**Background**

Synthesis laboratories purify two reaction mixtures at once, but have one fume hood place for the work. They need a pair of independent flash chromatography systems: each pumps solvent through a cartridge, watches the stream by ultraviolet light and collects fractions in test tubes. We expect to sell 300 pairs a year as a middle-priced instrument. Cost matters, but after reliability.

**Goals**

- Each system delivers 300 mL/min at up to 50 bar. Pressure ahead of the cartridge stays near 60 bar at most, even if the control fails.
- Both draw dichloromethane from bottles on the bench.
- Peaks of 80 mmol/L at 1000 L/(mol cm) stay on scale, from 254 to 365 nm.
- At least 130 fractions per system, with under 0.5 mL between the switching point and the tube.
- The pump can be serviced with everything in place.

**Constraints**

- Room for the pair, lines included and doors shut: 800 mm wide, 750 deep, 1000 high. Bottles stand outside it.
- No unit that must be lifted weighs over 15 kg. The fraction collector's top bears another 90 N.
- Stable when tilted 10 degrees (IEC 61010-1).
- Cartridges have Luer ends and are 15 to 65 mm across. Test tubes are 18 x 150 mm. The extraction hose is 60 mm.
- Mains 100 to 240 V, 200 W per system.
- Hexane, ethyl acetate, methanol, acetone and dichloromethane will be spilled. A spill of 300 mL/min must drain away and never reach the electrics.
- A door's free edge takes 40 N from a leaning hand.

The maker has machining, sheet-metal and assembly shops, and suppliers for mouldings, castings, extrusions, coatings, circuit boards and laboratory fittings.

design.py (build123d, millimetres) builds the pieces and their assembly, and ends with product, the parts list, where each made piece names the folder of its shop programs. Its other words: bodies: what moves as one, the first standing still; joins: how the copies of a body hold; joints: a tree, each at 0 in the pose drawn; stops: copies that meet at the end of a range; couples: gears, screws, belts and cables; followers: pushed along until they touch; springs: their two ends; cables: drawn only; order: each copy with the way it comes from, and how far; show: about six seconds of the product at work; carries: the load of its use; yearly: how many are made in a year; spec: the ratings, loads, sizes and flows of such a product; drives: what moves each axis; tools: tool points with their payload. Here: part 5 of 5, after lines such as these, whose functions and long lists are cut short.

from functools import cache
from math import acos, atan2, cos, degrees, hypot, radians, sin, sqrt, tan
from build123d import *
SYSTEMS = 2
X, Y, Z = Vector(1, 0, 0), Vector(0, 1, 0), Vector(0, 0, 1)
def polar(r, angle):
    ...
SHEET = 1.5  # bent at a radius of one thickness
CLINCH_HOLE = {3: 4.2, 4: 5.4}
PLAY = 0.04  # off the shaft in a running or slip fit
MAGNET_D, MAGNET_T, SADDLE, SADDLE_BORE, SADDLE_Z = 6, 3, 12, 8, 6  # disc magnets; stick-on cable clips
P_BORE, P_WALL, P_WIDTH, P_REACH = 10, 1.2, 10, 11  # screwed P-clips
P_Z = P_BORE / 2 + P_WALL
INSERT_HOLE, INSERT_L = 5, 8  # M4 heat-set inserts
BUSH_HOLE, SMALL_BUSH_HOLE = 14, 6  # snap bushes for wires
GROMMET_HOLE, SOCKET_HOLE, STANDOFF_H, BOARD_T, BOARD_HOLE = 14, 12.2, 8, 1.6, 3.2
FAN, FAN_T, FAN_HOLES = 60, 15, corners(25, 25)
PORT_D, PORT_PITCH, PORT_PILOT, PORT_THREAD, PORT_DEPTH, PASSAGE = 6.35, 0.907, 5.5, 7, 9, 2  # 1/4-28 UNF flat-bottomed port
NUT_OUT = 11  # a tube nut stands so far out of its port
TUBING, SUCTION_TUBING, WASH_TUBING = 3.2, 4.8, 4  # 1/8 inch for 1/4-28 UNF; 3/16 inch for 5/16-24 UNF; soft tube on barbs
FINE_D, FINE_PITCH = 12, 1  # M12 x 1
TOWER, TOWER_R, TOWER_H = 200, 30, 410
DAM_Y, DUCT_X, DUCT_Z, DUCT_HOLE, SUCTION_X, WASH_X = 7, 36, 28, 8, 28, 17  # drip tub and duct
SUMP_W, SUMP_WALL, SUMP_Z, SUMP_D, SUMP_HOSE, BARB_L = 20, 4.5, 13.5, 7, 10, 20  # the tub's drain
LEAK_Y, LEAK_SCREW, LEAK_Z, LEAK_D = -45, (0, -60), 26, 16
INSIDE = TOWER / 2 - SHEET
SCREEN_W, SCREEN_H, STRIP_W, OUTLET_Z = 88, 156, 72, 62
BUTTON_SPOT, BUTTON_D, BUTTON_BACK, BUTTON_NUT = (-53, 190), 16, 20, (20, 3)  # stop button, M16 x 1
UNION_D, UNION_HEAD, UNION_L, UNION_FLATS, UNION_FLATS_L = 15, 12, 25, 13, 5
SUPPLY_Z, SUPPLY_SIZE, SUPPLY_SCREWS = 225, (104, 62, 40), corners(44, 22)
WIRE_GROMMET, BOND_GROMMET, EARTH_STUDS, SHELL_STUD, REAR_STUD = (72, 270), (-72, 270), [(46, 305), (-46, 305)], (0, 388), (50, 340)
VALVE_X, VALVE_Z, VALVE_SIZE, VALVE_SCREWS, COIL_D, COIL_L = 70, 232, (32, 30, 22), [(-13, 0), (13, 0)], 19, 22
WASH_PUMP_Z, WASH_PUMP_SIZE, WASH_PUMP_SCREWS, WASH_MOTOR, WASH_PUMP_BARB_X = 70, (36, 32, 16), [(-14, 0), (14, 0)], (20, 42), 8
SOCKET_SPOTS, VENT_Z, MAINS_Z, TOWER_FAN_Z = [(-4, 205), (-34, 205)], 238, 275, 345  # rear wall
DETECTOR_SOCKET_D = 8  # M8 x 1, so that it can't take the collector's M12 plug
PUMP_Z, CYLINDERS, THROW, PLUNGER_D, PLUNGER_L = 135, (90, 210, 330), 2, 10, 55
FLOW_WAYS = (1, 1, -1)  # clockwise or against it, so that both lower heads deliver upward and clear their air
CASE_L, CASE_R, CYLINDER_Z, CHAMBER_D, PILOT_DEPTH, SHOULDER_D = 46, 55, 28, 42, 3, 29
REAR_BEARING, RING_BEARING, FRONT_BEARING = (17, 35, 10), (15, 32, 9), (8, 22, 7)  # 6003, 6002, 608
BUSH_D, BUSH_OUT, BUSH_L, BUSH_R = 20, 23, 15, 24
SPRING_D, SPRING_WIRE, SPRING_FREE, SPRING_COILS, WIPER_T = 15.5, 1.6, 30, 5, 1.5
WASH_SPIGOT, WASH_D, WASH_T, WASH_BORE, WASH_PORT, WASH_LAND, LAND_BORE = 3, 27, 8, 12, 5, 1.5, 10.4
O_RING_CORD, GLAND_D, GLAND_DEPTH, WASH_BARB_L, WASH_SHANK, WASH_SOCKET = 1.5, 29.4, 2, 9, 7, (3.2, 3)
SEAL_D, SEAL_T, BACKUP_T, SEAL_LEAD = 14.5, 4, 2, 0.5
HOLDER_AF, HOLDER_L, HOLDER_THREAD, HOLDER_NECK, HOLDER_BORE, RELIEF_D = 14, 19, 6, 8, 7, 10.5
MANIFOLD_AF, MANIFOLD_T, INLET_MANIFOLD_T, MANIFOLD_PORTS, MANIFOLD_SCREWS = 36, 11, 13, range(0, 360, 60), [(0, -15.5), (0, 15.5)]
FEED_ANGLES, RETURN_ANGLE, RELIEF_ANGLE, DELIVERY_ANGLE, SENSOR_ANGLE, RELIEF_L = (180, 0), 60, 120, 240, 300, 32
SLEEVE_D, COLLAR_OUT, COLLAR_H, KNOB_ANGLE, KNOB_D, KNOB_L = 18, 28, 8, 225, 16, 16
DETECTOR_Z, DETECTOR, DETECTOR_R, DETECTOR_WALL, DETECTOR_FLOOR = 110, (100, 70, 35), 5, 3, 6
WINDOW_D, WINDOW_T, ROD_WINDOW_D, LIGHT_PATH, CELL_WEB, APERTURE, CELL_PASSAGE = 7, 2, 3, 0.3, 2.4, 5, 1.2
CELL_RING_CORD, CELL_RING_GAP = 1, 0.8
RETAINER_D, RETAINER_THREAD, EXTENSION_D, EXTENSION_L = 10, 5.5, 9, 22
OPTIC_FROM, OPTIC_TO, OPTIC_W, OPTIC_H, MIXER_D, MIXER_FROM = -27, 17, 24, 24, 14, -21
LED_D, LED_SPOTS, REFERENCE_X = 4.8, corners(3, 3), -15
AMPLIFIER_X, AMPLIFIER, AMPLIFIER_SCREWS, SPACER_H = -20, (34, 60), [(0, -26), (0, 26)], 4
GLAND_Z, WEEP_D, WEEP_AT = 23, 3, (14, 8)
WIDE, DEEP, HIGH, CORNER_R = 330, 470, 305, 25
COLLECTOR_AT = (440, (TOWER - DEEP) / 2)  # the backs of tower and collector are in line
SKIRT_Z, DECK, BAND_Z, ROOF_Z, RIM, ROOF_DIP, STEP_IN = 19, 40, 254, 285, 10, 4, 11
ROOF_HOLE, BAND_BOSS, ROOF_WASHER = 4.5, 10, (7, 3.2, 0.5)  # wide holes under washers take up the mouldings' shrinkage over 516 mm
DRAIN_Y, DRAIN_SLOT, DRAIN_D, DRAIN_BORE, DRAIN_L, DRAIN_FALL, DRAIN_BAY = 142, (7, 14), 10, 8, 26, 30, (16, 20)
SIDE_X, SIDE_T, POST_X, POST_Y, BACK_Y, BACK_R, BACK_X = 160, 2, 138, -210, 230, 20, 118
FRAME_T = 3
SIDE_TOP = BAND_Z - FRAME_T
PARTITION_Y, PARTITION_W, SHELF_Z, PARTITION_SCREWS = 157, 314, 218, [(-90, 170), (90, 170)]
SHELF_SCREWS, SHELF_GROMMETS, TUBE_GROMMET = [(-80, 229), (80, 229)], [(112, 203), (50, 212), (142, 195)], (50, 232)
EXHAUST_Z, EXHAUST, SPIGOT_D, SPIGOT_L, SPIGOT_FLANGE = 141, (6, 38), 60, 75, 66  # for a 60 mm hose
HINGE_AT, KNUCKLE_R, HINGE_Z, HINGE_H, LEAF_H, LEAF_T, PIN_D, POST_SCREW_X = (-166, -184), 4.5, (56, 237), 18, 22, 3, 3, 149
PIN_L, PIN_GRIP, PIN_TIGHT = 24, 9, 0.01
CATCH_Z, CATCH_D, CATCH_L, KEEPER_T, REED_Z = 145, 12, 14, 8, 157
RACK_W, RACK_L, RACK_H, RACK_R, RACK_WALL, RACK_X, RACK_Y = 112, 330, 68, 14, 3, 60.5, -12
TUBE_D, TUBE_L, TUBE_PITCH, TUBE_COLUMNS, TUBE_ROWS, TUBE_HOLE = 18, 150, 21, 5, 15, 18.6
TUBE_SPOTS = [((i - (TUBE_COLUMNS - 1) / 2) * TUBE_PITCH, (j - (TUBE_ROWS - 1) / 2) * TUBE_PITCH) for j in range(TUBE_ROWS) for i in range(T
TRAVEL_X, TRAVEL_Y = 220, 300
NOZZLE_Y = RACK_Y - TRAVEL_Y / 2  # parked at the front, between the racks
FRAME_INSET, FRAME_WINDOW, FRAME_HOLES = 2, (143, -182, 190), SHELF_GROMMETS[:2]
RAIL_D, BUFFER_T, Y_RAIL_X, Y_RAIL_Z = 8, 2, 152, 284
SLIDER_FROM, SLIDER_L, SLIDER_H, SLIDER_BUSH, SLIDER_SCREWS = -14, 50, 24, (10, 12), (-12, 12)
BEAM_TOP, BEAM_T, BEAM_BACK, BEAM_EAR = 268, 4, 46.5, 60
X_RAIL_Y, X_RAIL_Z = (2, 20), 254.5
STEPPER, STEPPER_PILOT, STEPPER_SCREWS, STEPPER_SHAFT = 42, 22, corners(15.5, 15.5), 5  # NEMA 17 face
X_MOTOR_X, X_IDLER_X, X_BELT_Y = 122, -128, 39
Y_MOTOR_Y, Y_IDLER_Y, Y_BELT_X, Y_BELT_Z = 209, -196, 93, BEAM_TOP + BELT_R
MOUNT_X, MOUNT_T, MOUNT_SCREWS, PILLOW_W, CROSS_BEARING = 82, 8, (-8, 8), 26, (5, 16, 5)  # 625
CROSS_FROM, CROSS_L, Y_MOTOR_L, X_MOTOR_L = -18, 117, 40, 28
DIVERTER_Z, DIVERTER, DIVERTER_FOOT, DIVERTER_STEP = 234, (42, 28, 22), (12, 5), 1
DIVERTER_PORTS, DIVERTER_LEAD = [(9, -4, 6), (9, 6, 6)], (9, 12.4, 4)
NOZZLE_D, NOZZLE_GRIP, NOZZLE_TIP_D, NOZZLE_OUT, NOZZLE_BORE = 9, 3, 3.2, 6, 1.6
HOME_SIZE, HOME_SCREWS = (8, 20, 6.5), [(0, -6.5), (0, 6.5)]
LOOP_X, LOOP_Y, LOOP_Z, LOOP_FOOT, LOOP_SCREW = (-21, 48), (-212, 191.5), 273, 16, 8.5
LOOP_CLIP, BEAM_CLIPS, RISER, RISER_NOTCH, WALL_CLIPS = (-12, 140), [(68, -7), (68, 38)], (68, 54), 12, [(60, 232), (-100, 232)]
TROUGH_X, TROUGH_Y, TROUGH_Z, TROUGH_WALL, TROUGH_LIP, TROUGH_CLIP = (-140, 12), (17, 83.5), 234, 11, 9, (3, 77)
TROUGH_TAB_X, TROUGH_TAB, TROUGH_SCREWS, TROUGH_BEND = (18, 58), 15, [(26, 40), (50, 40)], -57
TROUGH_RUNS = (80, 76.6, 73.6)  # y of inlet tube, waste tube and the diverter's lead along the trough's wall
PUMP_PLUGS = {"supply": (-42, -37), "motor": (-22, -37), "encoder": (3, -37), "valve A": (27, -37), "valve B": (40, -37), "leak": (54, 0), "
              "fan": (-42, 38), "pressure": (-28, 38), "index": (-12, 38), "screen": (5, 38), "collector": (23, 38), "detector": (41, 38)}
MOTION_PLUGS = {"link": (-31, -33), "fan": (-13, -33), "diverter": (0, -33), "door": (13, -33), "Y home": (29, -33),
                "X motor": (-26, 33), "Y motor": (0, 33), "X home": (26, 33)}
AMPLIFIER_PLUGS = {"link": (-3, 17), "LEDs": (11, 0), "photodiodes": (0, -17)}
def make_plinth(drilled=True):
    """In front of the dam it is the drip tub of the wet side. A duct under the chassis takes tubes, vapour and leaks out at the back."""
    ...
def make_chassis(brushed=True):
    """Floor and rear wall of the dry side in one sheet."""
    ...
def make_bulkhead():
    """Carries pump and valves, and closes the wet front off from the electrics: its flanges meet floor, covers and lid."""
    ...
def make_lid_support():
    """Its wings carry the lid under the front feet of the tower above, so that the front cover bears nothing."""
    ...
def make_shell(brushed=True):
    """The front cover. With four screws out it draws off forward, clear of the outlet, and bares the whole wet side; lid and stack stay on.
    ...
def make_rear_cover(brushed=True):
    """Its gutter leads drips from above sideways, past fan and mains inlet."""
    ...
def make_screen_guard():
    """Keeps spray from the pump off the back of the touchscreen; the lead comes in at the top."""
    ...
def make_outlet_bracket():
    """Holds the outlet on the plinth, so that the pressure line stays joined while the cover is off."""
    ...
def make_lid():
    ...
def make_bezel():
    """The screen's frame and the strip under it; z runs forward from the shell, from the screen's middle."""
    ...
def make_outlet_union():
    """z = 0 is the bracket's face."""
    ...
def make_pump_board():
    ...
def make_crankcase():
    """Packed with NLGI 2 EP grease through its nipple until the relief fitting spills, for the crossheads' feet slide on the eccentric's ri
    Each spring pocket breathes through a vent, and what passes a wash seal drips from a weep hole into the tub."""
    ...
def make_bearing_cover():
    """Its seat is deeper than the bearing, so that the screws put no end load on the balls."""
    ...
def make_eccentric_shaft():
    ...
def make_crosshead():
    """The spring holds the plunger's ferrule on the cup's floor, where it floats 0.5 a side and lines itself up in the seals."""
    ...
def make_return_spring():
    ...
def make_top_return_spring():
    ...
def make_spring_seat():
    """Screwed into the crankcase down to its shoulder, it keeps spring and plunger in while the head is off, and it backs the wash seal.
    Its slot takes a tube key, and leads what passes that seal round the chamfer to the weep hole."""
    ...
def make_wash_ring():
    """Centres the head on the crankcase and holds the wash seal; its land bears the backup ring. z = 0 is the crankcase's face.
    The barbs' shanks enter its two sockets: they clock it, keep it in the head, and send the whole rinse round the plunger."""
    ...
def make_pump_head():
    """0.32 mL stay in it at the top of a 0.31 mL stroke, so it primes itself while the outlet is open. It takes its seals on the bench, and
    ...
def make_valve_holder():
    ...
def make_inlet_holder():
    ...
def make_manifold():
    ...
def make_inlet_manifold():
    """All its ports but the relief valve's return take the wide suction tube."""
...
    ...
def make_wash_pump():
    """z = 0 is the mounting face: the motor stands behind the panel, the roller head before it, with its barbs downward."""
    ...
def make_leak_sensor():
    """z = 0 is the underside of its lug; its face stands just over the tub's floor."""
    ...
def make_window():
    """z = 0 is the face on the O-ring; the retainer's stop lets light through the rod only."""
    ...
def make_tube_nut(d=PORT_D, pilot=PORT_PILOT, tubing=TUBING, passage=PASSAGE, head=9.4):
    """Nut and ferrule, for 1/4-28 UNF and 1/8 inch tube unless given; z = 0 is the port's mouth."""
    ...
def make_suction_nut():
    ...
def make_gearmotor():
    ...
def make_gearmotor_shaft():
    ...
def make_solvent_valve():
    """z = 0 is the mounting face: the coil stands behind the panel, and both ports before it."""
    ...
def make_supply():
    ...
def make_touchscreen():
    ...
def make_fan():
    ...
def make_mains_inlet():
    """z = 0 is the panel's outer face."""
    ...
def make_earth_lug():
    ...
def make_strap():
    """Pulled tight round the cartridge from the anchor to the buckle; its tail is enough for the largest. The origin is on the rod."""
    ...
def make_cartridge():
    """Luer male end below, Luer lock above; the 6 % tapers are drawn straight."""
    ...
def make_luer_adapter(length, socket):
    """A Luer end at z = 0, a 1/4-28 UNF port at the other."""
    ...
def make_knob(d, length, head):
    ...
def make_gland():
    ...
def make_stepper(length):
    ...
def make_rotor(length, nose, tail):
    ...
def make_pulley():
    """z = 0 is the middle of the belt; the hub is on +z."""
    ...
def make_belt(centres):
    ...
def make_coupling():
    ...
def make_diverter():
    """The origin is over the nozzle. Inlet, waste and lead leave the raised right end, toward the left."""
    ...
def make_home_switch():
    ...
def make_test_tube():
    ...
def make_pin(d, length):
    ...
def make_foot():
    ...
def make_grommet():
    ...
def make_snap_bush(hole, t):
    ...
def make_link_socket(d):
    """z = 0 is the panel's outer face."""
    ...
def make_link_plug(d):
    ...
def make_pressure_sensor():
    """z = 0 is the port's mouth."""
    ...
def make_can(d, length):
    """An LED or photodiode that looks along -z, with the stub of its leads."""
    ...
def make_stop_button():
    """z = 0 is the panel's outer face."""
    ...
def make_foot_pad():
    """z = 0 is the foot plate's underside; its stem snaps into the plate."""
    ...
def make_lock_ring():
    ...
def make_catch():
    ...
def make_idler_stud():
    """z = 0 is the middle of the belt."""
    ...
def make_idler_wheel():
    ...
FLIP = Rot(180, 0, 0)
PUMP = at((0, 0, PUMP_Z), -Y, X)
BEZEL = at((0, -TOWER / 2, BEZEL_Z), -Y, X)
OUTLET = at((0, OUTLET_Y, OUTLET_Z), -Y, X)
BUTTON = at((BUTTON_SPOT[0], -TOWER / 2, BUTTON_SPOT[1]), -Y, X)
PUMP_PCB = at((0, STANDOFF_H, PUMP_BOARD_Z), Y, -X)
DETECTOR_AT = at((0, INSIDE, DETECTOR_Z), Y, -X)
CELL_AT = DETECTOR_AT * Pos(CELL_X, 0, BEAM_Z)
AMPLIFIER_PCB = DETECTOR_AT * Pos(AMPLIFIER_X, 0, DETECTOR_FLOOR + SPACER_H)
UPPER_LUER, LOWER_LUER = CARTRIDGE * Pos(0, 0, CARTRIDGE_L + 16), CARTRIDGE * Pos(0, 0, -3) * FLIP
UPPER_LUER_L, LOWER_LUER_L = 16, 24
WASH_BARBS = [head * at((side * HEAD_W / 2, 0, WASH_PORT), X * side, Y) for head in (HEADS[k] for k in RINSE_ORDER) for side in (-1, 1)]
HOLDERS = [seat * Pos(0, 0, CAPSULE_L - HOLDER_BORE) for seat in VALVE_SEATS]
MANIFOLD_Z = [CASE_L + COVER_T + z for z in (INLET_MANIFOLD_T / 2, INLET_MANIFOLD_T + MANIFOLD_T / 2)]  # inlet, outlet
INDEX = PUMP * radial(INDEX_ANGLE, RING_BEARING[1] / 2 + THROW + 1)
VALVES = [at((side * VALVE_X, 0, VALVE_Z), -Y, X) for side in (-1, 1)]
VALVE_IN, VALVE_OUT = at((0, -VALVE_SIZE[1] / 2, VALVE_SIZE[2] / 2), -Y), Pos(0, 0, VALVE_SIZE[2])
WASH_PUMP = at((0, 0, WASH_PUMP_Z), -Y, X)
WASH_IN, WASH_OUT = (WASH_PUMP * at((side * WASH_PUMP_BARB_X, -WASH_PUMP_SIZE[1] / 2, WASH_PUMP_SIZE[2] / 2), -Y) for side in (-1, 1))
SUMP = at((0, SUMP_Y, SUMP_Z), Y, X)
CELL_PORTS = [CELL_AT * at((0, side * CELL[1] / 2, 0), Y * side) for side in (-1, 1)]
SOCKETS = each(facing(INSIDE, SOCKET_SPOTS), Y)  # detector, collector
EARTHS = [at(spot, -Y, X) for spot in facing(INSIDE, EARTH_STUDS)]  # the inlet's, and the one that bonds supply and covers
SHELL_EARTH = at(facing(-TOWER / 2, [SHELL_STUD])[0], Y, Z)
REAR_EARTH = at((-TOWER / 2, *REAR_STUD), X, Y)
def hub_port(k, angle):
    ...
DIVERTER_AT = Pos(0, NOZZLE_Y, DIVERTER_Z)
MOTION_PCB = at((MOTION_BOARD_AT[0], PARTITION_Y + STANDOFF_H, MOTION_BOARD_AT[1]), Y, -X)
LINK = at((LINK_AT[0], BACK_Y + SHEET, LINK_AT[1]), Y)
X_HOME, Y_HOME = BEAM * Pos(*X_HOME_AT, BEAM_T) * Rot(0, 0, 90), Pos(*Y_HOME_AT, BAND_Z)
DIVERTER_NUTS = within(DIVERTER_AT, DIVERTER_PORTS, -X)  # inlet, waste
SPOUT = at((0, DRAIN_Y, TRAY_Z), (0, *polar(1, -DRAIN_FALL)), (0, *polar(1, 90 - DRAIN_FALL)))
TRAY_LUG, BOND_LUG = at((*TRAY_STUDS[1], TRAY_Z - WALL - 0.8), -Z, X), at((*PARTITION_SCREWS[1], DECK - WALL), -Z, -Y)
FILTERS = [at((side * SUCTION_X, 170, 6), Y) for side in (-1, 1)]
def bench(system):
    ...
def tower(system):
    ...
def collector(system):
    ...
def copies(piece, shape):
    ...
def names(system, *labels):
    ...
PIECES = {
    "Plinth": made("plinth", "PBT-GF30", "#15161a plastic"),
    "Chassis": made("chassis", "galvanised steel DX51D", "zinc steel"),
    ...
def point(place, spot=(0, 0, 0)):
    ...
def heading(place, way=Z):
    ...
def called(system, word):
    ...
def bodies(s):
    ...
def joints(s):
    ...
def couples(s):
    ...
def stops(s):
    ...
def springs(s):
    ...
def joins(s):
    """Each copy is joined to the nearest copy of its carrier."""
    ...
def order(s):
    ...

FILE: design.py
# Supply of each system: 100-240 V through the fused, switched inlet to the 24 V 8.3 A unit. Earth goes to a chassis stud of its own; a second bonds supply and covers.
# The collector and the detector see only 24 V; the links' screens bond their panels, and a wire the tray.
# 24 V on the pump board, 7 A at most, with a fuse to each branch: brushless bridge 2.7 A at 50 bar, held to 4.4 A by shunt, amplifier and comparator ("motor", 5 A),
#   solvent valves 0.17 A each and wash pump 0.1 A ("valve A", "valve B", "wash", 0.75 A), fan 0.08 A and index sensor ("fan", "index", 0.5 A), touchscreen 0.25 A ("screen", 0.75 A),
#   detector 0.1 A on an M8 plug ("detector", 0.5 A), collector 1.5 A on an M12 plug ("collector", 2.5 A); the last three carry RS-485 too.
# 5 V 0.5 A from the pump board's converter: controller, Hall sensors and encoder ("encoder"), pressure sensor ("pressure"), leak sensor ("leak").
# 24 V on the motion board: two stepper drivers, 0.97 A and 0.67 A ("Y motor", "X motor"), diverter 0.13 A ("diverter"), exhaust fan 0.08 A ("fan").
# 5 V 0.5 A from the motion board's converter: controller, Hall home switches ("X home", "Y home"), door reed ("door"), which disables both stepper drivers.
# On the amplifier board: four UV LEDs of up to 20 mA in turn from 24 V ("LEDs").
# Without the controller, a comparator shuts the bridge at 55 bar or with the pressure sensor unplugged, and the relief valve opens at 60 bar.
# The stop button breaks the coil of a relay on the pump board ("stop"), which pulls in again only on a start at the screen. It feeds "motor", "valve A", "valve B", "wash" and,
#   over a fifth pole in the collector's link, both stepper drivers and the diverter. The link's other 24 V pole stays live for the exhaust fan and the motion board's converter.
# The mains switch cuts all drives too, and the unpowered diverter goes to waste.
# Tubes: FEP 3/16 x 1/8 inch from bottles to heads (dichloromethane at 300 mL/min needs 0.43 of its 0.54 bar on the upper tower); ETFE 1/8 x 1/16 inch, rated 69 bar,
#   from heads to cartridge; PFA 1/8 x 1/16 inch from there on. What rolls in the gantry's loops bends at 11 diameters or more.
def cables(s):
    t, c = tower(s), collector(s)
    pump, beam, milky, sheath = t * PUMP, c * Pos(0, NOZZLE_Y, 0), "#e8e8e4 plastic", "black rubber"

    def via(place, spot, way, body="frame"):
        return [body if body == "frame" else called(s, body), point(place, spot), heading(place, Vector(way).normalized())]

    def leave(place, z=NUT_OUT - 3, body="frame"):
        return via(place, (0, 0, z), Z, body)

    def enter(place, z=NUT_OUT - 3, body="frame"):
        return via(place, (0, 0, z), -Z, body)

    def plug(board, spot, out=True):
        return via(board, (*spot, BOARD_T + 2), Z if out else -Z)

    def cable(d, finish, *through):
        return {"d": d, "finish": finish, "through": list(through)}

    def tube(*through):
        return cable(TUBING, milky, *through)

    def suction(*through):
        return cable(SUCTION_TUBING, milky, *through)

    def hose(*through):
        return cable(WASH_TUBING, milky, *through)

    def on_bench(y, z, x):
        """From behind the tower to behind the collector."""
        end = COLLECTOR_AT[0] + x
        return [via(Pos(), (65, y, 45), -Z), via(Pos(), (110, y, z), X), via(Pos(), (end - 40, y, z), X), via(Pos(), (end, y, 40), Z)]

    def drop(x):
        """From the upper tower down behind the lower one."""
        return [via(t, (x, 212, -70), -Z), via(Pos(), (x, 212, 50), -Z)] * s

    def duct(x):
        return [via(t, (x, y, DUCT_Z), Y) for y in (DAM_Y + 4, TOWER / 2 + 4)]

    def hub(k, angle):
        return [via(pump, (*polar(MANIFOLD_AF / 2 + NUT_OUT + 3, angle), MANIFOLD_Z[k]), polar(-1, angle)), enter(t * hub_port(k, angle))]

    def rear(name, d, *through):
        return cable(d, sheath, plug(t * PUMP_PCB, PUMP_PLUGS[name]), *through)

    def forward(name, d, shift, *through):
        x, z = WIRE_GROMMET[0] + shift[0], WIRE_GROMMET[1] + shift[1]
        return rear(name, d, via(t, (-PUMP_PLUGS[name][0] / 2 + 36, 48 + 2 * shift[1], 335 + 2 * shift[0]), (1, 0, -2)), via(t, (x, 14, z), -Y), via(t, (x, -6, z), -Y), *through)

    def shelf(name, d, side, shift, lane, *through):
        """Over the exhaust, each in a lane of its own, and up through a grommet."""
        x, y = SHELF_GROMMETS[side][0] + shift[0], SHELF_GROMMETS[side][1] + shift[1]
        return cable(d, sheath, plug(c * MOTION_PCB, MOTION_PLUGS[name]), via(c, (-52, 190 + 4 * lane, 160 + lane), (0.6, 0, 1)), via(c, (10, 190 + 4 * lane, 187), X),
                     via(c, (x, y, SHELF_Z - 4), Z), via(c, (x, y, SHELF_Z + 4), Z), *through)

    def frame_hole(k):
        """The k-th of six lines side by side."""
        return via(c * Pos(*FRAME_HOLES[1]), (*polar(3.8, 180 + 60 * k), BAND_Z), Z)

    def lay(k):
        """The k-th of five lines in a P-clip: toward the inside of the loop, and up."""
        return polar(2.9, 150 + 72 * k)

    def y_loop(k):
        """Up through the frame, forward along the loop shelf and round to the first clip on the beam; the bend rolls at half the beam's speed."""
        (x0, y0), (x1, y1), (u, v), z = LOOP_CLIP, BEAM_CLIPS[0], lay(k), LOOP_Z + SHEET + P_Z
        r, y = (x1 - x0) / 2, y1 - P_WIDTH / 2
        return [frame_hole(k), via(c, (46 + u, 203 + v - u / 3, 270 + 0.6 * v), (-0.5, -1, 1.1)), via(c, (27 + 0.7 * u, 182 - 0.7 * u, z + 1 + v), (-1, -0.9, 0.1)),
                via(c, (x0 + u, y0 + P_WIDTH / 2, z + v), -Y), via(c, (x0 + u, y0 - P_WIDTH / 2, z + v), -Y),
                via(beam, (x0 + u, y, z + v - 1), -Y, "beam"), via(beam, (x0 + r, y - r + u, z + v - 1), X, "beam"), via(beam, (x1 - u, y1, BEAM_TOP + P_Z + v), Y, "beam")]

    def x_loop(k, back, ahead):
        """On from the second clip, down behind the beam and round the trough; the bend rolls at half the carriage's speed."""
        (u, v), z, beside = lay(k), TROUGH_Z + SHEET, back - TROUGH_CLIP[1]
        r, lying = (back - ahead) / 2, z + TUBING / 2
        return [via(beam, spot, way, "beam") for spot, way in (
            ((BEAM_CLIPS[1][0] - u, BEAM_CLIPS[1][1] + 3, BEAM_TOP + P_Z + v), Y), ((RISER[0] - u, RISER[1] + v, X_RAIL_Z + 4), -Z), ((RISER[0] - 20, RISER[1] + 5 + beside, z + P_Z - 1), (-1, 0.5, 0)),
            ((TROUGH_CLIP[0] + P_WIDTH / 2, back, z + P_Z), -X), ((TROUGH_CLIP[0] - P_WIDTH / 2, back, z + P_Z), -X),
            ((TROUGH_BEND, back, lying), -X), ((TROUGH_BEND - r, back - r, lying), -Y), ((TROUGH_BEND, ahead, lying), X))]

    liquid = []
    for n, holder in enumerate(HOLDERS):
        angle, k = CYLINDERS[n // 2], n % 2
        side, head = (1, -1)[k] * FLOW_WAYS[n // 2], pump * Rot(0, 0, angle)
        liquid.append((suction, tube)[k](leave(t * holder * Pos(0, 0, HOLDER_L), NUT_OUT), via(head, (CASE_R + 16, side * 58, CYLINDER_Z + 18 + 4 * k), (-0.6, -side * 0.1, 1)), *hub(k, angle + side * 30)))
    for side, valve, angle, filter_ in zip((-1, 1), VALVES, FEED_ANGLES, FILTERS):
        x, bottle = side * VALVE_X, bench(s) * filter_
        liquid += [
            suction(leave(t * valve * VALVE_OUT, NUT_OUT), via(t, (x + side * 2, -57, 208), -Z), via(t, (x - side * 6, -58, 162), (-side * 0.4, 0, -1)), *hub(0, angle)),
            suction(leave(t * valve * VALVE_IN, NUT_OUT), via(t, (x, -5, 170), -Z), via(t, (x, -5, 70), -Z), via(t, (side * 48, -16, DUCT_Z + 2), (-side, 0, -0.3)), *duct(side * SUCTION_X),
                    *drop(side * SUCTION_X), via(bottle, (0, 0, 0), Z), via(bottle, (0, 0, 6), Z)),
        ]
    for side, inside in ((-1, [leave(t * WASH_IN, WASH_BARB_L)]), (1, [leave(t * WASH_BARBS[-1], WASH_BARB_L), via(t, (WASH_X + 3, -20, 45), (-0.2, 0.5, -1))])):
        liquid.append(hose(*inside, *duct(side * WASH_X), *drop(side * WASH_X), via(bench(s), (side * WASH_X, 190, WASH_TUBING / 2), Y)))
    liquid.append(hose(leave(t * WASH_OUT, WASH_BARB_L), via(t, (-4, -20, 28), (-1, -0.7, 0)), via(t, (-22, -CYLINDER_Z, 52), (-0.4, 0, 1)), enter(t * WASH_BARBS[0], WASH_BARB_L)))
    for out, into, angle in zip(WASH_BARBS[1::2], WASH_BARBS[2::2], (150, 30)):
        liquid.append(hose(leave(t * out, WASH_BARB_L), via(pump, (*polar(CASE_R + 18, angle), 14), polar(1, angle - 90)), enter(t * into, WASH_BARB_L)))
    cell_in, cell_out = (t * mouth * Pos(0, 0, EXTENSION_L) for mouth in CELL_PORTS)
    hole_x, hole_z = TUBE_GROMMET
    liquid += [
        tube(leave(t * hub_port(1, RELIEF_ANGLE), RELIEF_L + NUT_OUT - 3), via(pump, (-10, 88, 66), (1, 0, -0.2)), via(pump, (22, 62, 57), (0.2, -1, 0)), *hub(0, RETURN_ANGLE)),
        tube(leave(t * hub_port(1, DELIVERY_ANGLE)), via(t, (-32, -70, 80), (-0.3, 0.4, -1)), via(t, (-16, -48, OUTLET_Z + 2), X), enter(t * OUTLET * Pos(0, 0, UNION_HEAD - UNION_L) * FLIP)),
        tube(leave(t * OUTLET * Pos(0, 0, UNION_HEAD)), via(t, (18, -138, 63), (1, 0, 0.2)), via(t, (95, -112, 118), (1, 0.7, 1.1)), via(t, (144, -48, 235), (0.15, 0.25, 1)),
             via(t, (153, -25, 350), (0.1, 0.15, 1), "clamp"), via(t, (164, -12, 425), (0.2, 0.15, 1), "clamp"), via(t, (186, -3, 466), (1, 0.2, 0), "clamp"), enter(t * UPPER_LUER * Pos(0, 0, UPPER_LUER_L), body="clamp")),
        tube(leave(t * LOWER_LUER * Pos(0, 0, LOWER_LUER_L), body="clamp"), via(t, (186, 35, 92), (-0.4, 0.5, -1)), via(t, (140, 100, 42), (-1, 0.8, 0)), via(t, (-8, 118, 40), -X), enter(cell_in)),
        tube(leave(cell_out), via(t, (-10, 150, 185), (1, 0.8, 0)), via(t, (45, 170, 120), -Z), *on_bench(170 + 6 * s, TUBING / 2, -50), via(c, (-50, BACK_Y + 70, hole_z - 60), Z), via(c, (5, BACK_Y + 68, hole_z - 6), X),
             via(c, (hole_x - 2, BACK_Y, hole_z), -Y), *y_loop(4), *x_loop(4, TROUGH_RUNS[0], DIVERTER_PORTS[0][1]), enter(c * DIVERTER_NUTS[0], body="carriage")),
        tube(via(collector(0), (50 + 15 * s, BACK_Y + 95, 2), -Y), via(collector(0), (50 + 15 * s, BACK_Y + 55, 45), Z), via(c, (50 + 15 * s, BACK_Y + 55, hole_z - 70), Z),
             via(c, (hole_x + 2, BACK_Y, hole_z), -Y), *y_loop(3), *x_loop(3, TROUGH_RUNS[1], DIVERTER_PORTS[1][1]), enter(c * DIVERTER_NUTS[1], body="carriage")),
        cable(DRAIN_D + 2, milky, leave(c * SPOUT, DRAIN_L), via(c, (0, 186, 9), Y), via(c, (0, DEEP / 2 - STEP_IN, 11), Y),
              *[via(c, (8, DEEP / 2 + 45, -45), -Z), via(collector(0), (16, DEEP / 2 + 45, 55), -Z)] * s, via(collector(0), (16 * s, DEEP / 2 + 95, 6), Y)),
        cable(SUMP_HOSE, milky, leave(t * SUMP, BARB_L), *drop(0), via(bench(s), (0, 190, SUMP_HOSE / 2), Y)),
    ]

    inlet_back, supply_top = INSIDE - 25, SUPPLY_Z + SUPPLY_SIZE[1] / 2
    lug, bond, shell_lug, rear_lug = (via(t * stud, (0, -11, SHEET + 1), Y) for stud in (*EARTHS, SHELL_EARTH, REAR_EARTH))
    bond_x, bond_z = BOND_GROMMET
    wires = [cable(2, colour, via(t, (x, inlet_back, MAINS_Z), -Y), via(t, (x + 10, 45, MAINS_Z), -Y), via(t, (x + 20, 25, supply_top), -Z)) for x, colour in ((2, "brown plastic"), (16, "blue plastic"))]
    wires += [
        cable(2, "green plastic", via(t, (9, inlet_back, MAINS_Z + 5), -Y), via(t, (28, 62, MAINS_Z + 5), X), via(t, (44, 86, MAINS_Z + 4), (0.1, 1, 0.3)), lug),
        cable(2, "green plastic", via(t, (8, 25, supply_top), Z), via(t, (-18, 55, 272), (-1, 1, 0)), bond),
        cable(2, "green plastic", via(t * EARTHS[1], (0, -11, SHEET + 2), -Y), via(t, (-62, 65, 270), (-0.4, -1, 0)), via(t, (bond_x + 2, 0, bond_z), -Y),
              via(t, (-40, -20, 280), (1, 0, 0.4)), via(t, (45, -18, 335), Z), via(t, (-45, -55, 380), (-1, -1, 0)), shell_lug),  # slack, to draw the front cover off
        cable(2, "green plastic", via(t * EARTHS[1], (-1, -11, SHEET + 1), -Y), via(t, (-75, 78, 282), (-1, -1, 0.2)), rear_lug),
        cable(2, "green plastic", via(c * TRAY_LUG, (0, -11, 1), -Y), via(c, (105, 150, 21), (0.4, 1, 0)), via(c, (116, 166, 29), (0, 1, 1)), via(c * BOND_LUG, (0, -11, 1), Y)),
        *[cable(2.4, colour, via(t, (x - 30, 25, supply_top), Z), via(t, (x + 5, 24 + x, 280 - x), (1, 0, 0.1)), plug(t * PUMP_PCB, (PUMP_PLUGS["supply"][0] - x, PUMP_PLUGS["supply"][1]), False)) for x, colour in ((-2, "red plastic"), (2, "black plastic"))],
        rear("motor", 5, via(t, (22, 52, 262), -Z), via(t, (0, 60, PUMP_Z + 27), -Z)),
        rear("encoder", 4, via(t, (-6, 54, 262), -Z), via(t, (-4, 70, 195), (0, 0.3, -1)), via(t, (0, 88, PUMP_Z + 20), -Z)),
        rear("valve A", 3, via(t, (-55, 50, 262), (-0.6, 0, -1)), via(t * VALVES[0], (0, 0, -COIL_L), Z)),
        rear("valve B", 3, via(t, (0, 52, 305), X), via(t, (VALVE_X, 52, 262), -Z), via(t * VALVES[1], (0, 0, -COIL_L), Z)),
        rear("wash", 3, via(t, (-60, 62, 262), -Z), via(t, (-52, 66, 110), -Z), via(t, (-16, 72, WASH_PUMP_Z), X), via(t * WASH_PUMP, (0, 0, -WASH_MOTOR[1]), Z)),
        rear("fan", 2.5, via(t, (46, 65, 368), Y), via(t, (FAN / 2, 88, TOWER_FAN_Z + 16), -X)),
        *[rear(name, 4, via(t, (x - 18, y, 325), -Z), via(t, (x, y, 232), -Z), via(t * socket, (0, 0, -12), Z)) for name, socket, x, y in (("collector", SOCKETS[1], -36, 56), ("detector", SOCKETS[0], -16, 66))],
        rear("leak", 3, via(t, (-72, 36, 305), (-0.4, 0, -1)), via(t, (bond_x - 2, 4, bond_z), -Y), via(t, (-92, -14, 240), -Z), via(t, (-90, -12, 85), -Z), via(t, (-55, -38, 36), (1, -0.4, -0.4)),
             via(t, (-LEAK_D / 2, LEAK_Y, LEAK_Z - 2), X)),
        rear("stop", 2.5, via(t, (-78, 46, 306), (-0.2, 0, -1)), via(t, (bond_x, 2, bond_z - 3), -Y), via(t, (-84, -38, 300), Z), via(t, (-84, -54, 338), -Y), via(t, (-84, -70, 300), -Z),
             via(t, (-80, -73, 250), -Z), via(t, (-79, -82, 182), -Z), via(t, (-66, -84, 169), X), via(t * BUTTON, (0, -BUTTON_D / 2, -16), Y)),  # slack, likewise; drips fall off its low point
        forward("screen", 4, (0, 2.3), via(t, (35, -42, 275), -X), via(t, (-45, -50, 320), Z), via(t, (10, -72, 393), (0.6, -1, 0)), via(t * BEZEL, (15, 45, -6), -Y)),  # slack, likewise
        forward("pressure", 3, (2.3, -1.8), via(t, (86, -70, 200), -Z), via(t, (82, -72, 105), (-0.2, 0, -1)), via(t, (52, -70, 68), -X), via(t * hub_port(1, SENSOR_ANGLE), (0, 0, 33), -Z)),
        forward("index", 3, (-2.3, -1.8), via(t, (49, -22, 244), (-0.3, 0, -1)), via(t, (60, -5, 165), -Z), via(t, (60, -5, 100), -Z), via(t, (38, -8, 66), (-1, -0.3, -0.3)), via(t, (13, -24, 66), (-1, -0.5, 0.2)), via(t * INDEX, (0, 0, 30), -Z)),
        cable(4.5, sheath, leave(t * SOCKETS[0], 26), via(t, (0, 156, 224), Z), via(t, (12, 138, 242), (0.5, -1, 0)), via(t, (20, 122, 222), -Z), via(t * DETECTOR_AT, (AMPLIFIER_X, DETECTOR[1] / 2 + 22, GLAND_Z), -Y),
              via(t * DETECTOR_AT, (AMPLIFIER_X, DETECTOR[1] / 2 - 8, GLAND_Z), -Y), plug(t * AMPLIFIER_PCB, AMPLIFIER_PLUGS["link"], False)),
        cable(4.5, sheath, leave(t * SOCKETS[1], 26), via(t, (60, 185, 150), -Z), *on_bench(185 + 6 * s, 2.25, -110), *[via(c, (-110, BACK_Y + 90, 20), Z)] * s, via(c * LINK, (0, 0, 55), -Z), enter(c * LINK, 26)),
        *[cable(0.8, colour, via(t * CELL_AT, (OPTIC_FROM - 1, y + pole, z), -X), plug(t * AMPLIFIER_PCB, (AMPLIFIER_PLUGS["LEDs"][0], (y + z / 2 + pole) * 0.85), False))
          for y, z in LED_SPOTS for pole, colour in ((-0.7, "red plastic"), (0.7, "black plastic"))],
        *[cable(0.8, colour, *through, plug(t * AMPLIFIER_PCB, (AMPLIFIER_PLUGS["photodiodes"][0] + pin + pole, AMPLIFIER_PLUGS["photodiodes"][1]), False))
          for pole, colour in ((-0.6, "white plastic"), (0.6, "black plastic")) for pin, through in (
              (1.25, [via(t * CELL_AT, (REFERENCE_X + pole, -OPTIC_W / 2 - 1, 0), -Y), via(t * CELL_AT, (-32, -19 - pole, 3), -X)]),
              (-1.25, [via(t * CELL_AT, (OPTIC_TO + 1, pole, 0), Z), via(t * CELL_AT, (OPTIC_TO + 1, pole, 11), Z), via(t * CELL_AT, (OPTIC_TO - 3, pole, 14), -X), via(t * CELL_AT, (-36, pole - 12, 12), (-1, -0.5, 0))]))],
        cable(4, sheath, via(c * LINK, (0, 0, -12), -Z), plug(c * MOTION_PCB, MOTION_PLUGS["link"], False)),
        cable(2.5, sheath, plug(c * MOTION_PCB, MOTION_PLUGS["fan"]), via(c, (-55, 188, 115), (1, 0, 0.6)), via(c, (-FAN / 2, 166, EXHAUST_Z - 12), X)),
        shelf("Y motor", 4, 1, (-1, 2.6), 5, frame_hole(5), via(c, (32, Y_MOTOR_Y + 10, 268), -X), via(c, (-8, Y_MOTOR_Y + 8, 262), -X), via(c, (MOUNT_T - MOUNT_X + Y_MOTOR_L, Y_MOTOR_Y + 6, 262), -X)),
        shelf("Y home", 2.5, 0, (0, 0), 1, via(c, (*FRAME_HOLES[0], SIDE_TOP), Z), via(c, (130, 198, 259), (1, -0.8, -0.2)), via(c, (139, 180, BAND_Z + 2.5), (0.4, -1, 0)), via(c, (149, 162, BAND_Z + 2), (0.5, -1, 0)),
              via(c, (158, 120, BAND_Z + 2), -Y), via(c, (158, -120, BAND_Z + 2), -Y), via(c * Y_HOME, (0, HOME_SIZE[1] / 2, 3), -Y)),
        shelf("door", 2.5, 2, (0, 0), 0, via(c, (149, 172, 232), (0.3, -1, 0)), *[via(c, (SIDE_X - SIDE_T - SADDLE_Z, y, z), -Y) for y, z in WALL_CLIPS],
              via(c, (POST_SCREW_X, POST_Y + 8, REED_Z), -Y), via(c, (POST_SCREW_X, POST_Y - 2, REED_Z), -Y), via(c, (POST_SCREW_X, POST_Y - 9, CATCH_Z + CATCH_D / 2), -Z)),
        shelf("diverter", 2.5, 1, (2.8, -1), 3, *y_loop(2), *x_loop(2, TROUGH_RUNS[2], DIVERTER_LEAD[1]), via(c * DIVERTER_AT, DIVERTER_LEAD, X, "carriage")),
        shelf("X motor", 3.5, 1, (-2.8, -0.8), 4, *y_loop(0), via(beam, (X_MOTOR_X - STEPPER / 2, X_BELT_Y - 8, Y_BELT_Z), X, "beam")),
        shelf("X home", 2.5, 1, (0, -3), 2, *y_loop(1), via(beam, (84, 7, Y_BELT_Z), X, "beam"), via(c * X_HOME, (HOME_SIZE[0] / 2, 0, HOME_SIZE[2] - 1), (-1, -0.6, 0), "beam")),
    ]
    return liquid + wires


def for_all(part):
    return [item for s in range(SYSTEMS) for item in part(s)]


def working(**moves):
    return {called(s, name): value for s in range(SYSTEMS) for name, value in moves.items()}


if __name__ == "__main__":
    assembly = Compound(children=[
        *copies("Plinth", make_plinth()),  # Plinth
        *copies("Chassis", make_chassis()),  # Chassis
        *copies("Bulkhead", make_bulkhead()),  # Bulkhead
        *copies("Lid support", make_lid_support()),  # Lid support
        *copies("Tower shell", make_shell()),  # Tower shell
        *copies("Rear cover", make_rear_cover()),  # Rear cover
        *copies("Screen guard", make_screen_guard()),  # Screen guard
        *copies("Outlet bracket", make_outlet_bracket()),  # Outlet bracket
        *copies("Tower lid", make_lid()),  # Tower lid
        *copies("Bezel", make_bezel()),  # Bezel
        *copies("Outlet union", make_outlet_union()),  # Outlet union
        *copies("Pump board", make_pump_board()),  # Pump board
        *copies("Crankcase", make_crankcase()),  # Crankcase

        *copies("Bearing cover", make_bearing_cover()),  # Bearing cover
        *copies("Eccentric shaft", make_eccentric_shaft()),  # Eccentric shaft
        *copies("Crosshead", make_crosshead()),  # Crosshead
        *copies("Return spring", make_return_spring()),  # Return spring
        *copies("Top return spring", make_top_return_spring()),  # Top return spring
        *copies("Spring seat", make_spring_seat()),  # Spring seat
        *copies("Wash ring", make_wash_ring()),  # Wash ring
        *copies("Pump head", make_pump_head()),  # Pump head
        *copies("Valve holder", make_valve_holder()),  # Valve holder
        *copies("Inlet holder", make_inlet_holder()),  # Inlet holder
        *copies("Manifold", make_manifold()),  # Manifold
        *copies("Inlet manifold", make_inlet_manifold()),  # Inlet manifold
        *copies("Stand plate", make_stand_plate()),  # Stand plate
        *copies("Foot plate", make_foot_plate()),  # Foot plate
        *copies("Stand rod", make_stand_rod()),  # Stand rod
        *copies("Clamp block", make_clamp_block()),  # Clamp block
        *copies("Clamp sleeve", make_clamp_sleeve()),  # Clamp sleeve
        *copies("Strap anchor", make_strap_anchor()),  # Strap anchor
        *copies("Buckle", make_buckle()),  # Buckle
        *copies("Detector case", make_detector_case()),  # Detector case
        *copies("Detector cover", make_detector_cover()),  # Detector cover
        *copies("Optical block", make_optical_block()),  # Optical block
        *copies("Flow cell", make_flow_cell()),  # Flow cell
        *copies("Window retainer", make_window_retainer()),  # Window retainer
        *copies("Amplifier board", make_amplifier_board()),  # Amplifier board
        *copies("Collector base", make_base()),  # Collector base
        *copies("Spill tray", make_tray()),  # Spill tray
        *copies("Drain spout", make_drain_spout()),  # Drain spout
        *copies("Rack guide", make_rack_guide()),  # Rack guide
        *copies("Rack stop", make_rack_stop()),  # Rack stop
        *copies("Left wall", make_left_wall()),  # Left wall
        *copies("Right wall", make_right_wall()),  # Right wall
        *copies("Partition", make_partition()),  # Partition
        *copies("Rear panel", make_rear_panel()),  # Rear panel
        *copies("Exhaust spigot", make_exhaust_spigot()),  # Exhaust spigot
        *copies("Band", make_band()),  # Band
        *copies("Roof", make_roof()),  # Roof
        *copies("Door", make_door()),  # Door
        *copies("Door grip", make_door_grip()),  # Door grip
        *copies("Door strip", make_door_strip()),  # Door strip
        *copies("Keeper", make_keeper()),  # Keeper
        *copies("Fixed leaf", make_fixed_leaf()),  # Fixed leaf
        *copies("Door leaf", make_door_leaf()),  # Door leaf
        *copies("Motion board", make_motion_board()),  # Motion board
        *copies("Rack body", make_rack_body()),  # Rack body
        *copies("Rack top", make_rack_top()),  # Rack top
        *copies("Gantry frame", make_gantry_frame()),  # Gantry frame
        *copies("Loop shelf", make_loop_shelf()),  # Loop shelf
        *copies("Tube trough", make_tube_trough()),  # Tube trough
        *copies("Rail block", make_rail_block()),  # Rail block
        *copies("Y rail", make_y_rail()),  # Y rail
        *copies("X rail", make_x_rail()),  # X rail
        *copies("Slider", make_slider()),  # Slider
        *copies("Floating slider", make_floating_slider()),  # Floating slider
        *copies("Beam", make_beam()),  # Beam
        *copies("Rail hanger", make_hanger()),  # Rail hanger
        *copies("Carriage", make_carriage()),  # Carriage
        *copies("Carriage plate", make_carriage_plate()),  # Carriage plate
        *copies("Nozzle", make_nozzle()),  # Nozzle
        *copies("Belt clamp", make_belt_clamp()),  # Belt clamp
        *copies("Motor mount", make_motor_mount()),  # Motor mount
        *copies("Pillow block", make_pillow_block()),  # Pillow block
        *copies("Cross shaft", make_cross_shaft()),  # Cross shaft
        *copies("Idler bracket", make_idler_bracket()),  # Idler bracket
        *copies("Tapping screw 3.5x13", make_screw("TAPPING", 3.5, 13)),  # Tapping screw 3.5x13
        *copies("Tapping screw 2.2x6.5", make_screw("TAPPING", 2.2, 6.5)),  # Tapping screw 2.2x6.5
        *copies("Rack screw", make_screw("TAPPING", 2.9, 9.5)),  # Rack screw
        *copies("Button screw M3x6", make_screw("ISO7380", 3, 6)),  # Button screw M3x6
        *copies("Button screw M3x8", make_screw("ISO7380", 3, 8)),  # Button screw M3x8
        *copies("Button screw M3x10", make_screw("ISO7380", 3, 10)),  # Button screw M3x10
        *copies("Button screw M3x12", make_screw("ISO7380", 3, 12)),  # Button screw M3x12
        *copies("Button screw M3x30", make_screw("ISO7380", 3, 30)),  # Button screw M3x30
        *copies("Button screw M4x8", make_screw("ISO7380", 4, 8)),  # Button screw M4x8
        *copies("Button screw M4x10", make_screw("ISO7380", 4, 10)),  # Button screw M4x10
        *copies("Cap screw M3x25", make_screw("ISO4762", 3, 25)),  # Cap screw M3x25
        *copies("Cap screw M3x40", make_screw("ISO4762", 3, 40)),  # Cap screw M3x40
        *copies("Cap screw M4x12", make_screw("ISO4762", 4, 12)),  # Cap screw M4x12
        *copies("Cap screw M4x16", make_screw("ISO4762", 4, 16)),  # Cap screw M4x16
        *copies("Cap screw M4x20", make_screw("ISO4762", 4, 20)),  # Cap screw M4x20
        *copies("Cap screw M4x22", make_screw("ISO4762", 4, 22)),  # Cap screw M4x22
        *copies("Cap screw M4x45", make_screw("ISO4762", 4, 45)),  # Cap screw M4x45
        *copies("Countersunk screw M3x8", make_screw("ISO10642", 3, 8)),  # Countersunk screw M3x8
        *copies("Countersunk screw M3x10", make_screw("ISO10642", 3, 10)),  # Countersunk screw M3x10
        *copies("Countersunk screw M4x12", make_screw("ISO10642", 4, 12)),  # Countersunk screw M4x12
        *copies("Countersunk screw M5x16", make_screw("ISO10642", 5, 16)),  # Countersunk screw M5x16
        *copies("Set screw M3x5", make_screw("ISO4026", 3, 5)),  # Set screw M3x5
        *copies("Strap screw", make_screw("ISO7380", 4, 12)),  # Strap screw
        *copies("Nut M3", make_nut(3, 5.5, 2.4)),  # Nut M3
        *copies("Nut M4", make_nut(4, 7, 3.2)),  # Nut M4
        *copies("Lock nut M5", make_nut(5, 8, 2.5)),  # Lock nut M5
        *copies("Panel nut M8", make_nut(DETECTOR_SOCKET_D, 13, 4)),  # Panel nut M8
        *copies("Panel nut M12", make_nut(FINE_D, 18, 6)),  # Panel nut M12
        *copies("Clinch nut M3", make_clinch_nut(3)),  # Clinch nut M3
        *copies("Clinch nut M4", make_clinch_nut(4)),  # Clinch nut M4
        *copies("Standoff", make_ring(CLINCH_HOLE[3], 3, STANDOFF_H)),  # Standoff
        *copies("Earth stud", make_pin(4, 10)),  # Earth stud
        *copies("Clip stud", make_pin(3, 8)),  # Clip stud
        *copies("Insert M4", make_round((4, 0), (INSERT_HOLE, 0), (INSERT_HOLE, -INSERT_L), (4, -INSERT_L))),  # Insert M4
        *copies("O-ring", make_o_ring(WASH_D, O_RING_CORD)),  # O-ring
        *copies("Cell O-ring", make_o_ring(APERTURE, CELL_RING_CORD)),  # Cell O-ring
        *copies("Lock nut M4", make_lock_nut()),  # Lock nut M4
        *copies("Washer M3", make_ring(*ROOF_WASHER)),  # Washer M3
        *copies("Washer M4", make_ring(9, 4.3, 0.8)),  # Washer M4
        *copies("Magnet", make_pin(MAGNET_D, MAGNET_T)),  # Magnet
        *copies("Hinge pin", make_pin(PIN_D, PIN_L)),  # Hinge pin
        *copies("Cable gland", make_gland()),  # Cable gland
        *copies("Rear bearing inner", make_race(REAR_BEARING, False)),  # Rear bearing inner
        *copies("Rear bearing outer", make_race(REAR_BEARING, True)),  # Rear bearing outer
        *copies("Eccentric bearing inner", make_race(RING_BEARING, False)),  # Eccentric bearing inner
        *copies("Eccentric bearing outer", make_race(RING_BEARING, True)),  # Eccentric bearing outer
        *copies("Front bearing inner", make_race(FRONT_BEARING, False)),  # Front bearing inner
        *copies("Front bearing outer", make_race(FRONT_BEARING, True)),  # Front bearing outer
        *copies("Cross bearing inner", make_race(CROSS_BEARING, False)),  # Cross bearing inner
        *copies("Cross bearing outer", make_race(CROSS_BEARING, True)),  # Cross bearing outer
        *copies("Foot", make_foot()),  # Foot
        *copies("Foot pad", make_foot_pad()),  # Foot pad
        *copies("Grommet", make_grommet()),  # Grommet
        *copies("Snap bush", make_snap_bush(BUSH_HOLE, FRAME_T)),  # Snap bush
        *copies("Small snap bush", make_snap_bush(SMALL_BUSH_HOLE, SIDE_T)),  # Small snap bush
        *copies("Toothed washer", make_ring(8, 4.3, 0.5)),  # Toothed washer
        *copies("Weld stud", make_round((0, 0), (5.5, 0), (5.5, 0.8), (4, 0.8), (4, 12), (0, 12))),  # Weld stud
        *copies("Gland nut", make_nut(12, 15, 3)),  # Gland nut
        *copies("Cable clip", make_cable_clip()),  # Cable clip
        *copies("P-clip", make_p_clip()),  # P-clip
        *copies("Earth lug", make_earth_lug()),  # Earth lug
        *copies("Tube nut", make_tube_nut()),  # Tube nut
        *copies("Pressure nut", make_tube_nut()),  # Pressure nut
        *copies("Suction nut", make_suction_nut()),  # Suction nut
        *copies("Wash pump", make_wash_pump()),  # Wash pump
        *copies("Solvent valve", make_solvent_valve()),  # Solvent valve
        *copies("Fan", make_fan()),  # Fan
        *copies("Mains inlet", make_mains_inlet()),  # Mains inlet
        *copies("Link socket", make_link_socket(FINE_D)),  # Link socket
        *copies("Link plug", make_link_plug(FINE_D)),  # Link plug
        *copies("Detector socket", make_link_socket(DETECTOR_SOCKET_D)),  # Detector socket
        *copies("Detector plug", make_link_plug(DETECTOR_SOCKET_D)),  # Detector plug
        *copies("Stop button", make_stop_button()),  # Stop button
        *copies("Stop button nut", make_nut(BUTTON_D, *BUTTON_NUT)),  # Stop button nut
        *copies("Power supply", make_supply()),  # Power supply
        *copies("Touchscreen", make_touchscreen()),  # Touchscreen
        *copies("Gearmotor", make_gearmotor()),  # Gearmotor
        *copies("Gearmotor shaft", make_gearmotor_shaft()),  # Gearmotor shaft
        *copies("Circlip", make_circlip()),  # Circlip
        *copies("Crosshead bush", make_ring(BUSH_OUT, BUSH_D, BUSH_L)),  # Crosshead bush
        *copies("Plunger", make_plunger()),  # Plunger
        *copies("Wiper", make_ring(SPRING_D, PLUNGER_D + 0.05, WIPER_T)),  # Wiper
        *copies("Backup ring", make_ring(SEAL_D - PLAY, PLUNGER_D + 0.1, BACKUP_T)),  # Backup ring
        *copies("Plunger seal", make_seal()),  # Plunger seal
        *copies("Check valve", make_check_valve()),  # Check valve
        *copies("Relief valve", make_inline(11, RELIEF_L, PASSAGE)),  # Relief valve
        *copies("Port extension", make_inline(EXTENSION_D, EXTENSION_L, CELL_PASSAGE)),  # Port extension
        *copies("Wash barb", make_barb(3, WASH_SHANK, 5.5, 3, 1.5, WASH_BARB_L)),  # Wash barb
        *copies("Drain barb", make_barb(SUMP_D - 0.1, 5, 10, 9, 5.5, BARB_L)),  # Drain barb
        *copies("Grease nipple", make_grease_nipple()),  # Grease nipple
        *copies("Grease relief", make_grease_relief()),  # Grease relief
        *copies("Leak sensor", make_leak_sensor()),  # Leak sensor
        *copies("Pressure sensor", make_pressure_sensor()),  # Pressure sensor
        *copies("Index sensor", make_pin(5, 30)),  # Index sensor
        *copies("UV LED", make_can(LED_D - 0.1, 6)),  # UV LED
        *copies("Reference photodiode", make_can(LED_D - 0.1, 5)),  # Reference photodiode
        *copies("Sample photodiode", make_can(MIXER_D - 0.1, 6)),  # Sample photodiode
        *copies("Cell window", make_window()),  # Cell window
        *copies("Board spacer", make_ring(6, BOARD_HOLE, SPACER_H)),  # Board spacer
        *copies("Thumb screw M5", make_knob(5, KNOB_L, KNOB_D)),  # Thumb screw M5
        *copies("Strap", make_strap()),  # Strap
        *copies("Cartridge", make_cartridge()),  # Cartridge
        *copies("Luer lock ring", make_lock_ring()),  # Luer lock ring
        *copies("Male Luer adapter", make_luer_adapter(UPPER_LUER_L, 0)),  # Male Luer adapter
        *copies("Female Luer adapter", make_luer_adapter(LOWER_LUER_L, 7)),  # Female Luer adapter
        *copies("Door catch", make_catch()),  # Door catch
        *copies("Home switch", make_home_switch()),  # Home switch
        *copies("Buffer", make_ring(12, RAIL_D - 0.3, BUFFER_T)),  # Buffer
        *copies("Slider bush", make_ring(SLIDER_BUSH[0], RAIL_D + 0.03, SLIDER_BUSH[1])),  # Slider bush
        *copies("Y motor", make_stepper(Y_MOTOR_L)),  # Y motor
        *copies("Y motor rotor", make_rotor(Y_MOTOR_L, 24, 14)),  # Y motor rotor
        *copies("X motor", make_stepper(X_MOTOR_L)),  # X motor
        *copies("X motor rotor", make_rotor(X_MOTOR_L, 19, -1)),  # X motor rotor
        *copies("Coupling", make_coupling()),  # Coupling
        *copies("Pulley", make_pulley()),  # Pulley
        *copies("Idler stud", make_idler_stud()),  # Idler stud
        *copies("Idler wheel", make_idler_wheel()),  # Idler wheel
        *copies("Y belt", make_belt(Y_MOTOR_Y - Y_IDLER_Y)),  # Y belt
        *copies("X belt", make_belt(X_MOTOR_X - X_IDLER_X)),  # X belt
        *copies("Diverter valve", make_diverter()),  # Diverter valve
        *copies("Inlet filter", make_round((SUCTION_TUBING, 0), (8, 0), (8, 8), (12, 8), (12, 32), (0, 32), (0, 28), (SUCTION_TUBING, 28))),  # Inlet filter
        *copies("Test tube", make_test_tube()),  # Test tube
    ])

FIRST_TUBE, FIRST_ROW = TUBE_SPOTS[0][0] - RACK_X, TRAVEL_Y / 2 + TUBE_SPOTS[0][1]
product = {
    "name": "Flash chromatography systems with fraction collectors",
    "yearly": 300,  # pairs: some 600 systems
    "pieces": PIECES,
    "bodies": {"frame": [], **{name: found for s in range(SYSTEMS) for name, found in bodies(s).items()}},
    "joins": for_all(joins),
    "joints": for_all(joints),
    "stops": for_all(stops),
    "couples": for_all(couples),
    "followers": for_all(lambda s: [{"joint": called(s, f"stroke {word}"), "between": [name, *names(s, "ring outer")], "toward": -1} for word, name in zip("ABC", names(s, "crossheads"))]),
    "springs": for_all(springs),
    "carries": [{"on": names(SYSTEMS - 1, "roof"), "newtons": 90}],  # a pump tower
    # The pump board's current limit of 4.4 A sets the pump's peak
    "drives": for_all(lambda s: [
        {"joint": called(s, "pump"), "by": names(s, "gearmotor", "gearmotor shaft"), "rated": 2, "peak": 2.1, "speed": 2250, "brake": False},
        {"joint": called(s, "Y"), "by": names(s, "Y motor", "Y rotor"), "rated": 39, "peak": 60, "speed": 250, "brake": False},
        {"joint": called(s, "X"), "by": names(s, "X motor", "X rotor"), "rated": 20, "peak": 27, "speed": 250, "brake": False}]),
    "tools": for_all(lambda s: [{"on": names(s, "nozzle")[0], "at": point(collector(s) * DIVERTER_AT, (0, 0, -DIVERTER[2] / 2 - NOZZLE_OUT)), "payload_kg": 0.1}]),
    "cables": for_all(cables),
    "order": for_all(order),
    "show": [
        {"move": working(pump=360, X=FIRST_TUBE, Y=FIRST_ROW), "seconds": 1},
        {"move": working(pump=540, X=FIRST_TUBE + TUBE_PITCH), "seconds": 0.5},
        {"move": working(pump=720, X=FIRST_TUBE + 2 * TUBE_PITCH), "seconds": 0.5},
        {"move": working(pump=1260, X=-FIRST_TUBE, Y=TRAVEL_Y - FIRST_ROW), "seconds": 1.6},
        {"move": working(pump=1800, X=0, Y=0), "seconds": 1.4},
        {"move": {called(0, "door swing"): 100}, "seconds": 0.8},
        {"move": {called(0, "door swing"): 0}, "seconds": 0.6},
    ],
    "spec": {
        "grams": SYSTEMS * (8000 + 11000 + 1000) + 700,  # the foot plates
        "volts": 230,
        "watts": SYSTEMS * 200,
        "loads": [{"in": names(0, "heads")[0], "bar": 60}],  # the relief valve's setting
        "flows": [
            {"of": "solvent", "bar": 50, "in": point(HOLDERS[0], (0, 0, HOLDER_BORE + 1.5)), "out": point(HOLDERS[1], (0, 0, HOLDER_BORE + 1.5)), "bore": 1},
            {"of": "solvent", "bar": 50, "in": point(OUTLET, (0, 0, UNION_HEAD - UNION_L + 7)), "out": point(OUTLET, (0, 0, UNION_HEAD - 7)), "bore": 1.5},
            {"of": "water", "bar": 1, "in": point(WASH_BARBS[2], (0, 0, 1)), "out": point(WASH_BARBS[3], (0, 0, 1)), "bore": 0.8},
            {"of": "solvent", "bar": 5, "in": point(CELL_AT, (0, -10, 0)), "out": point(CELL_AT, (0, 10, 0)), "bore": 1},
        ],
    },
}
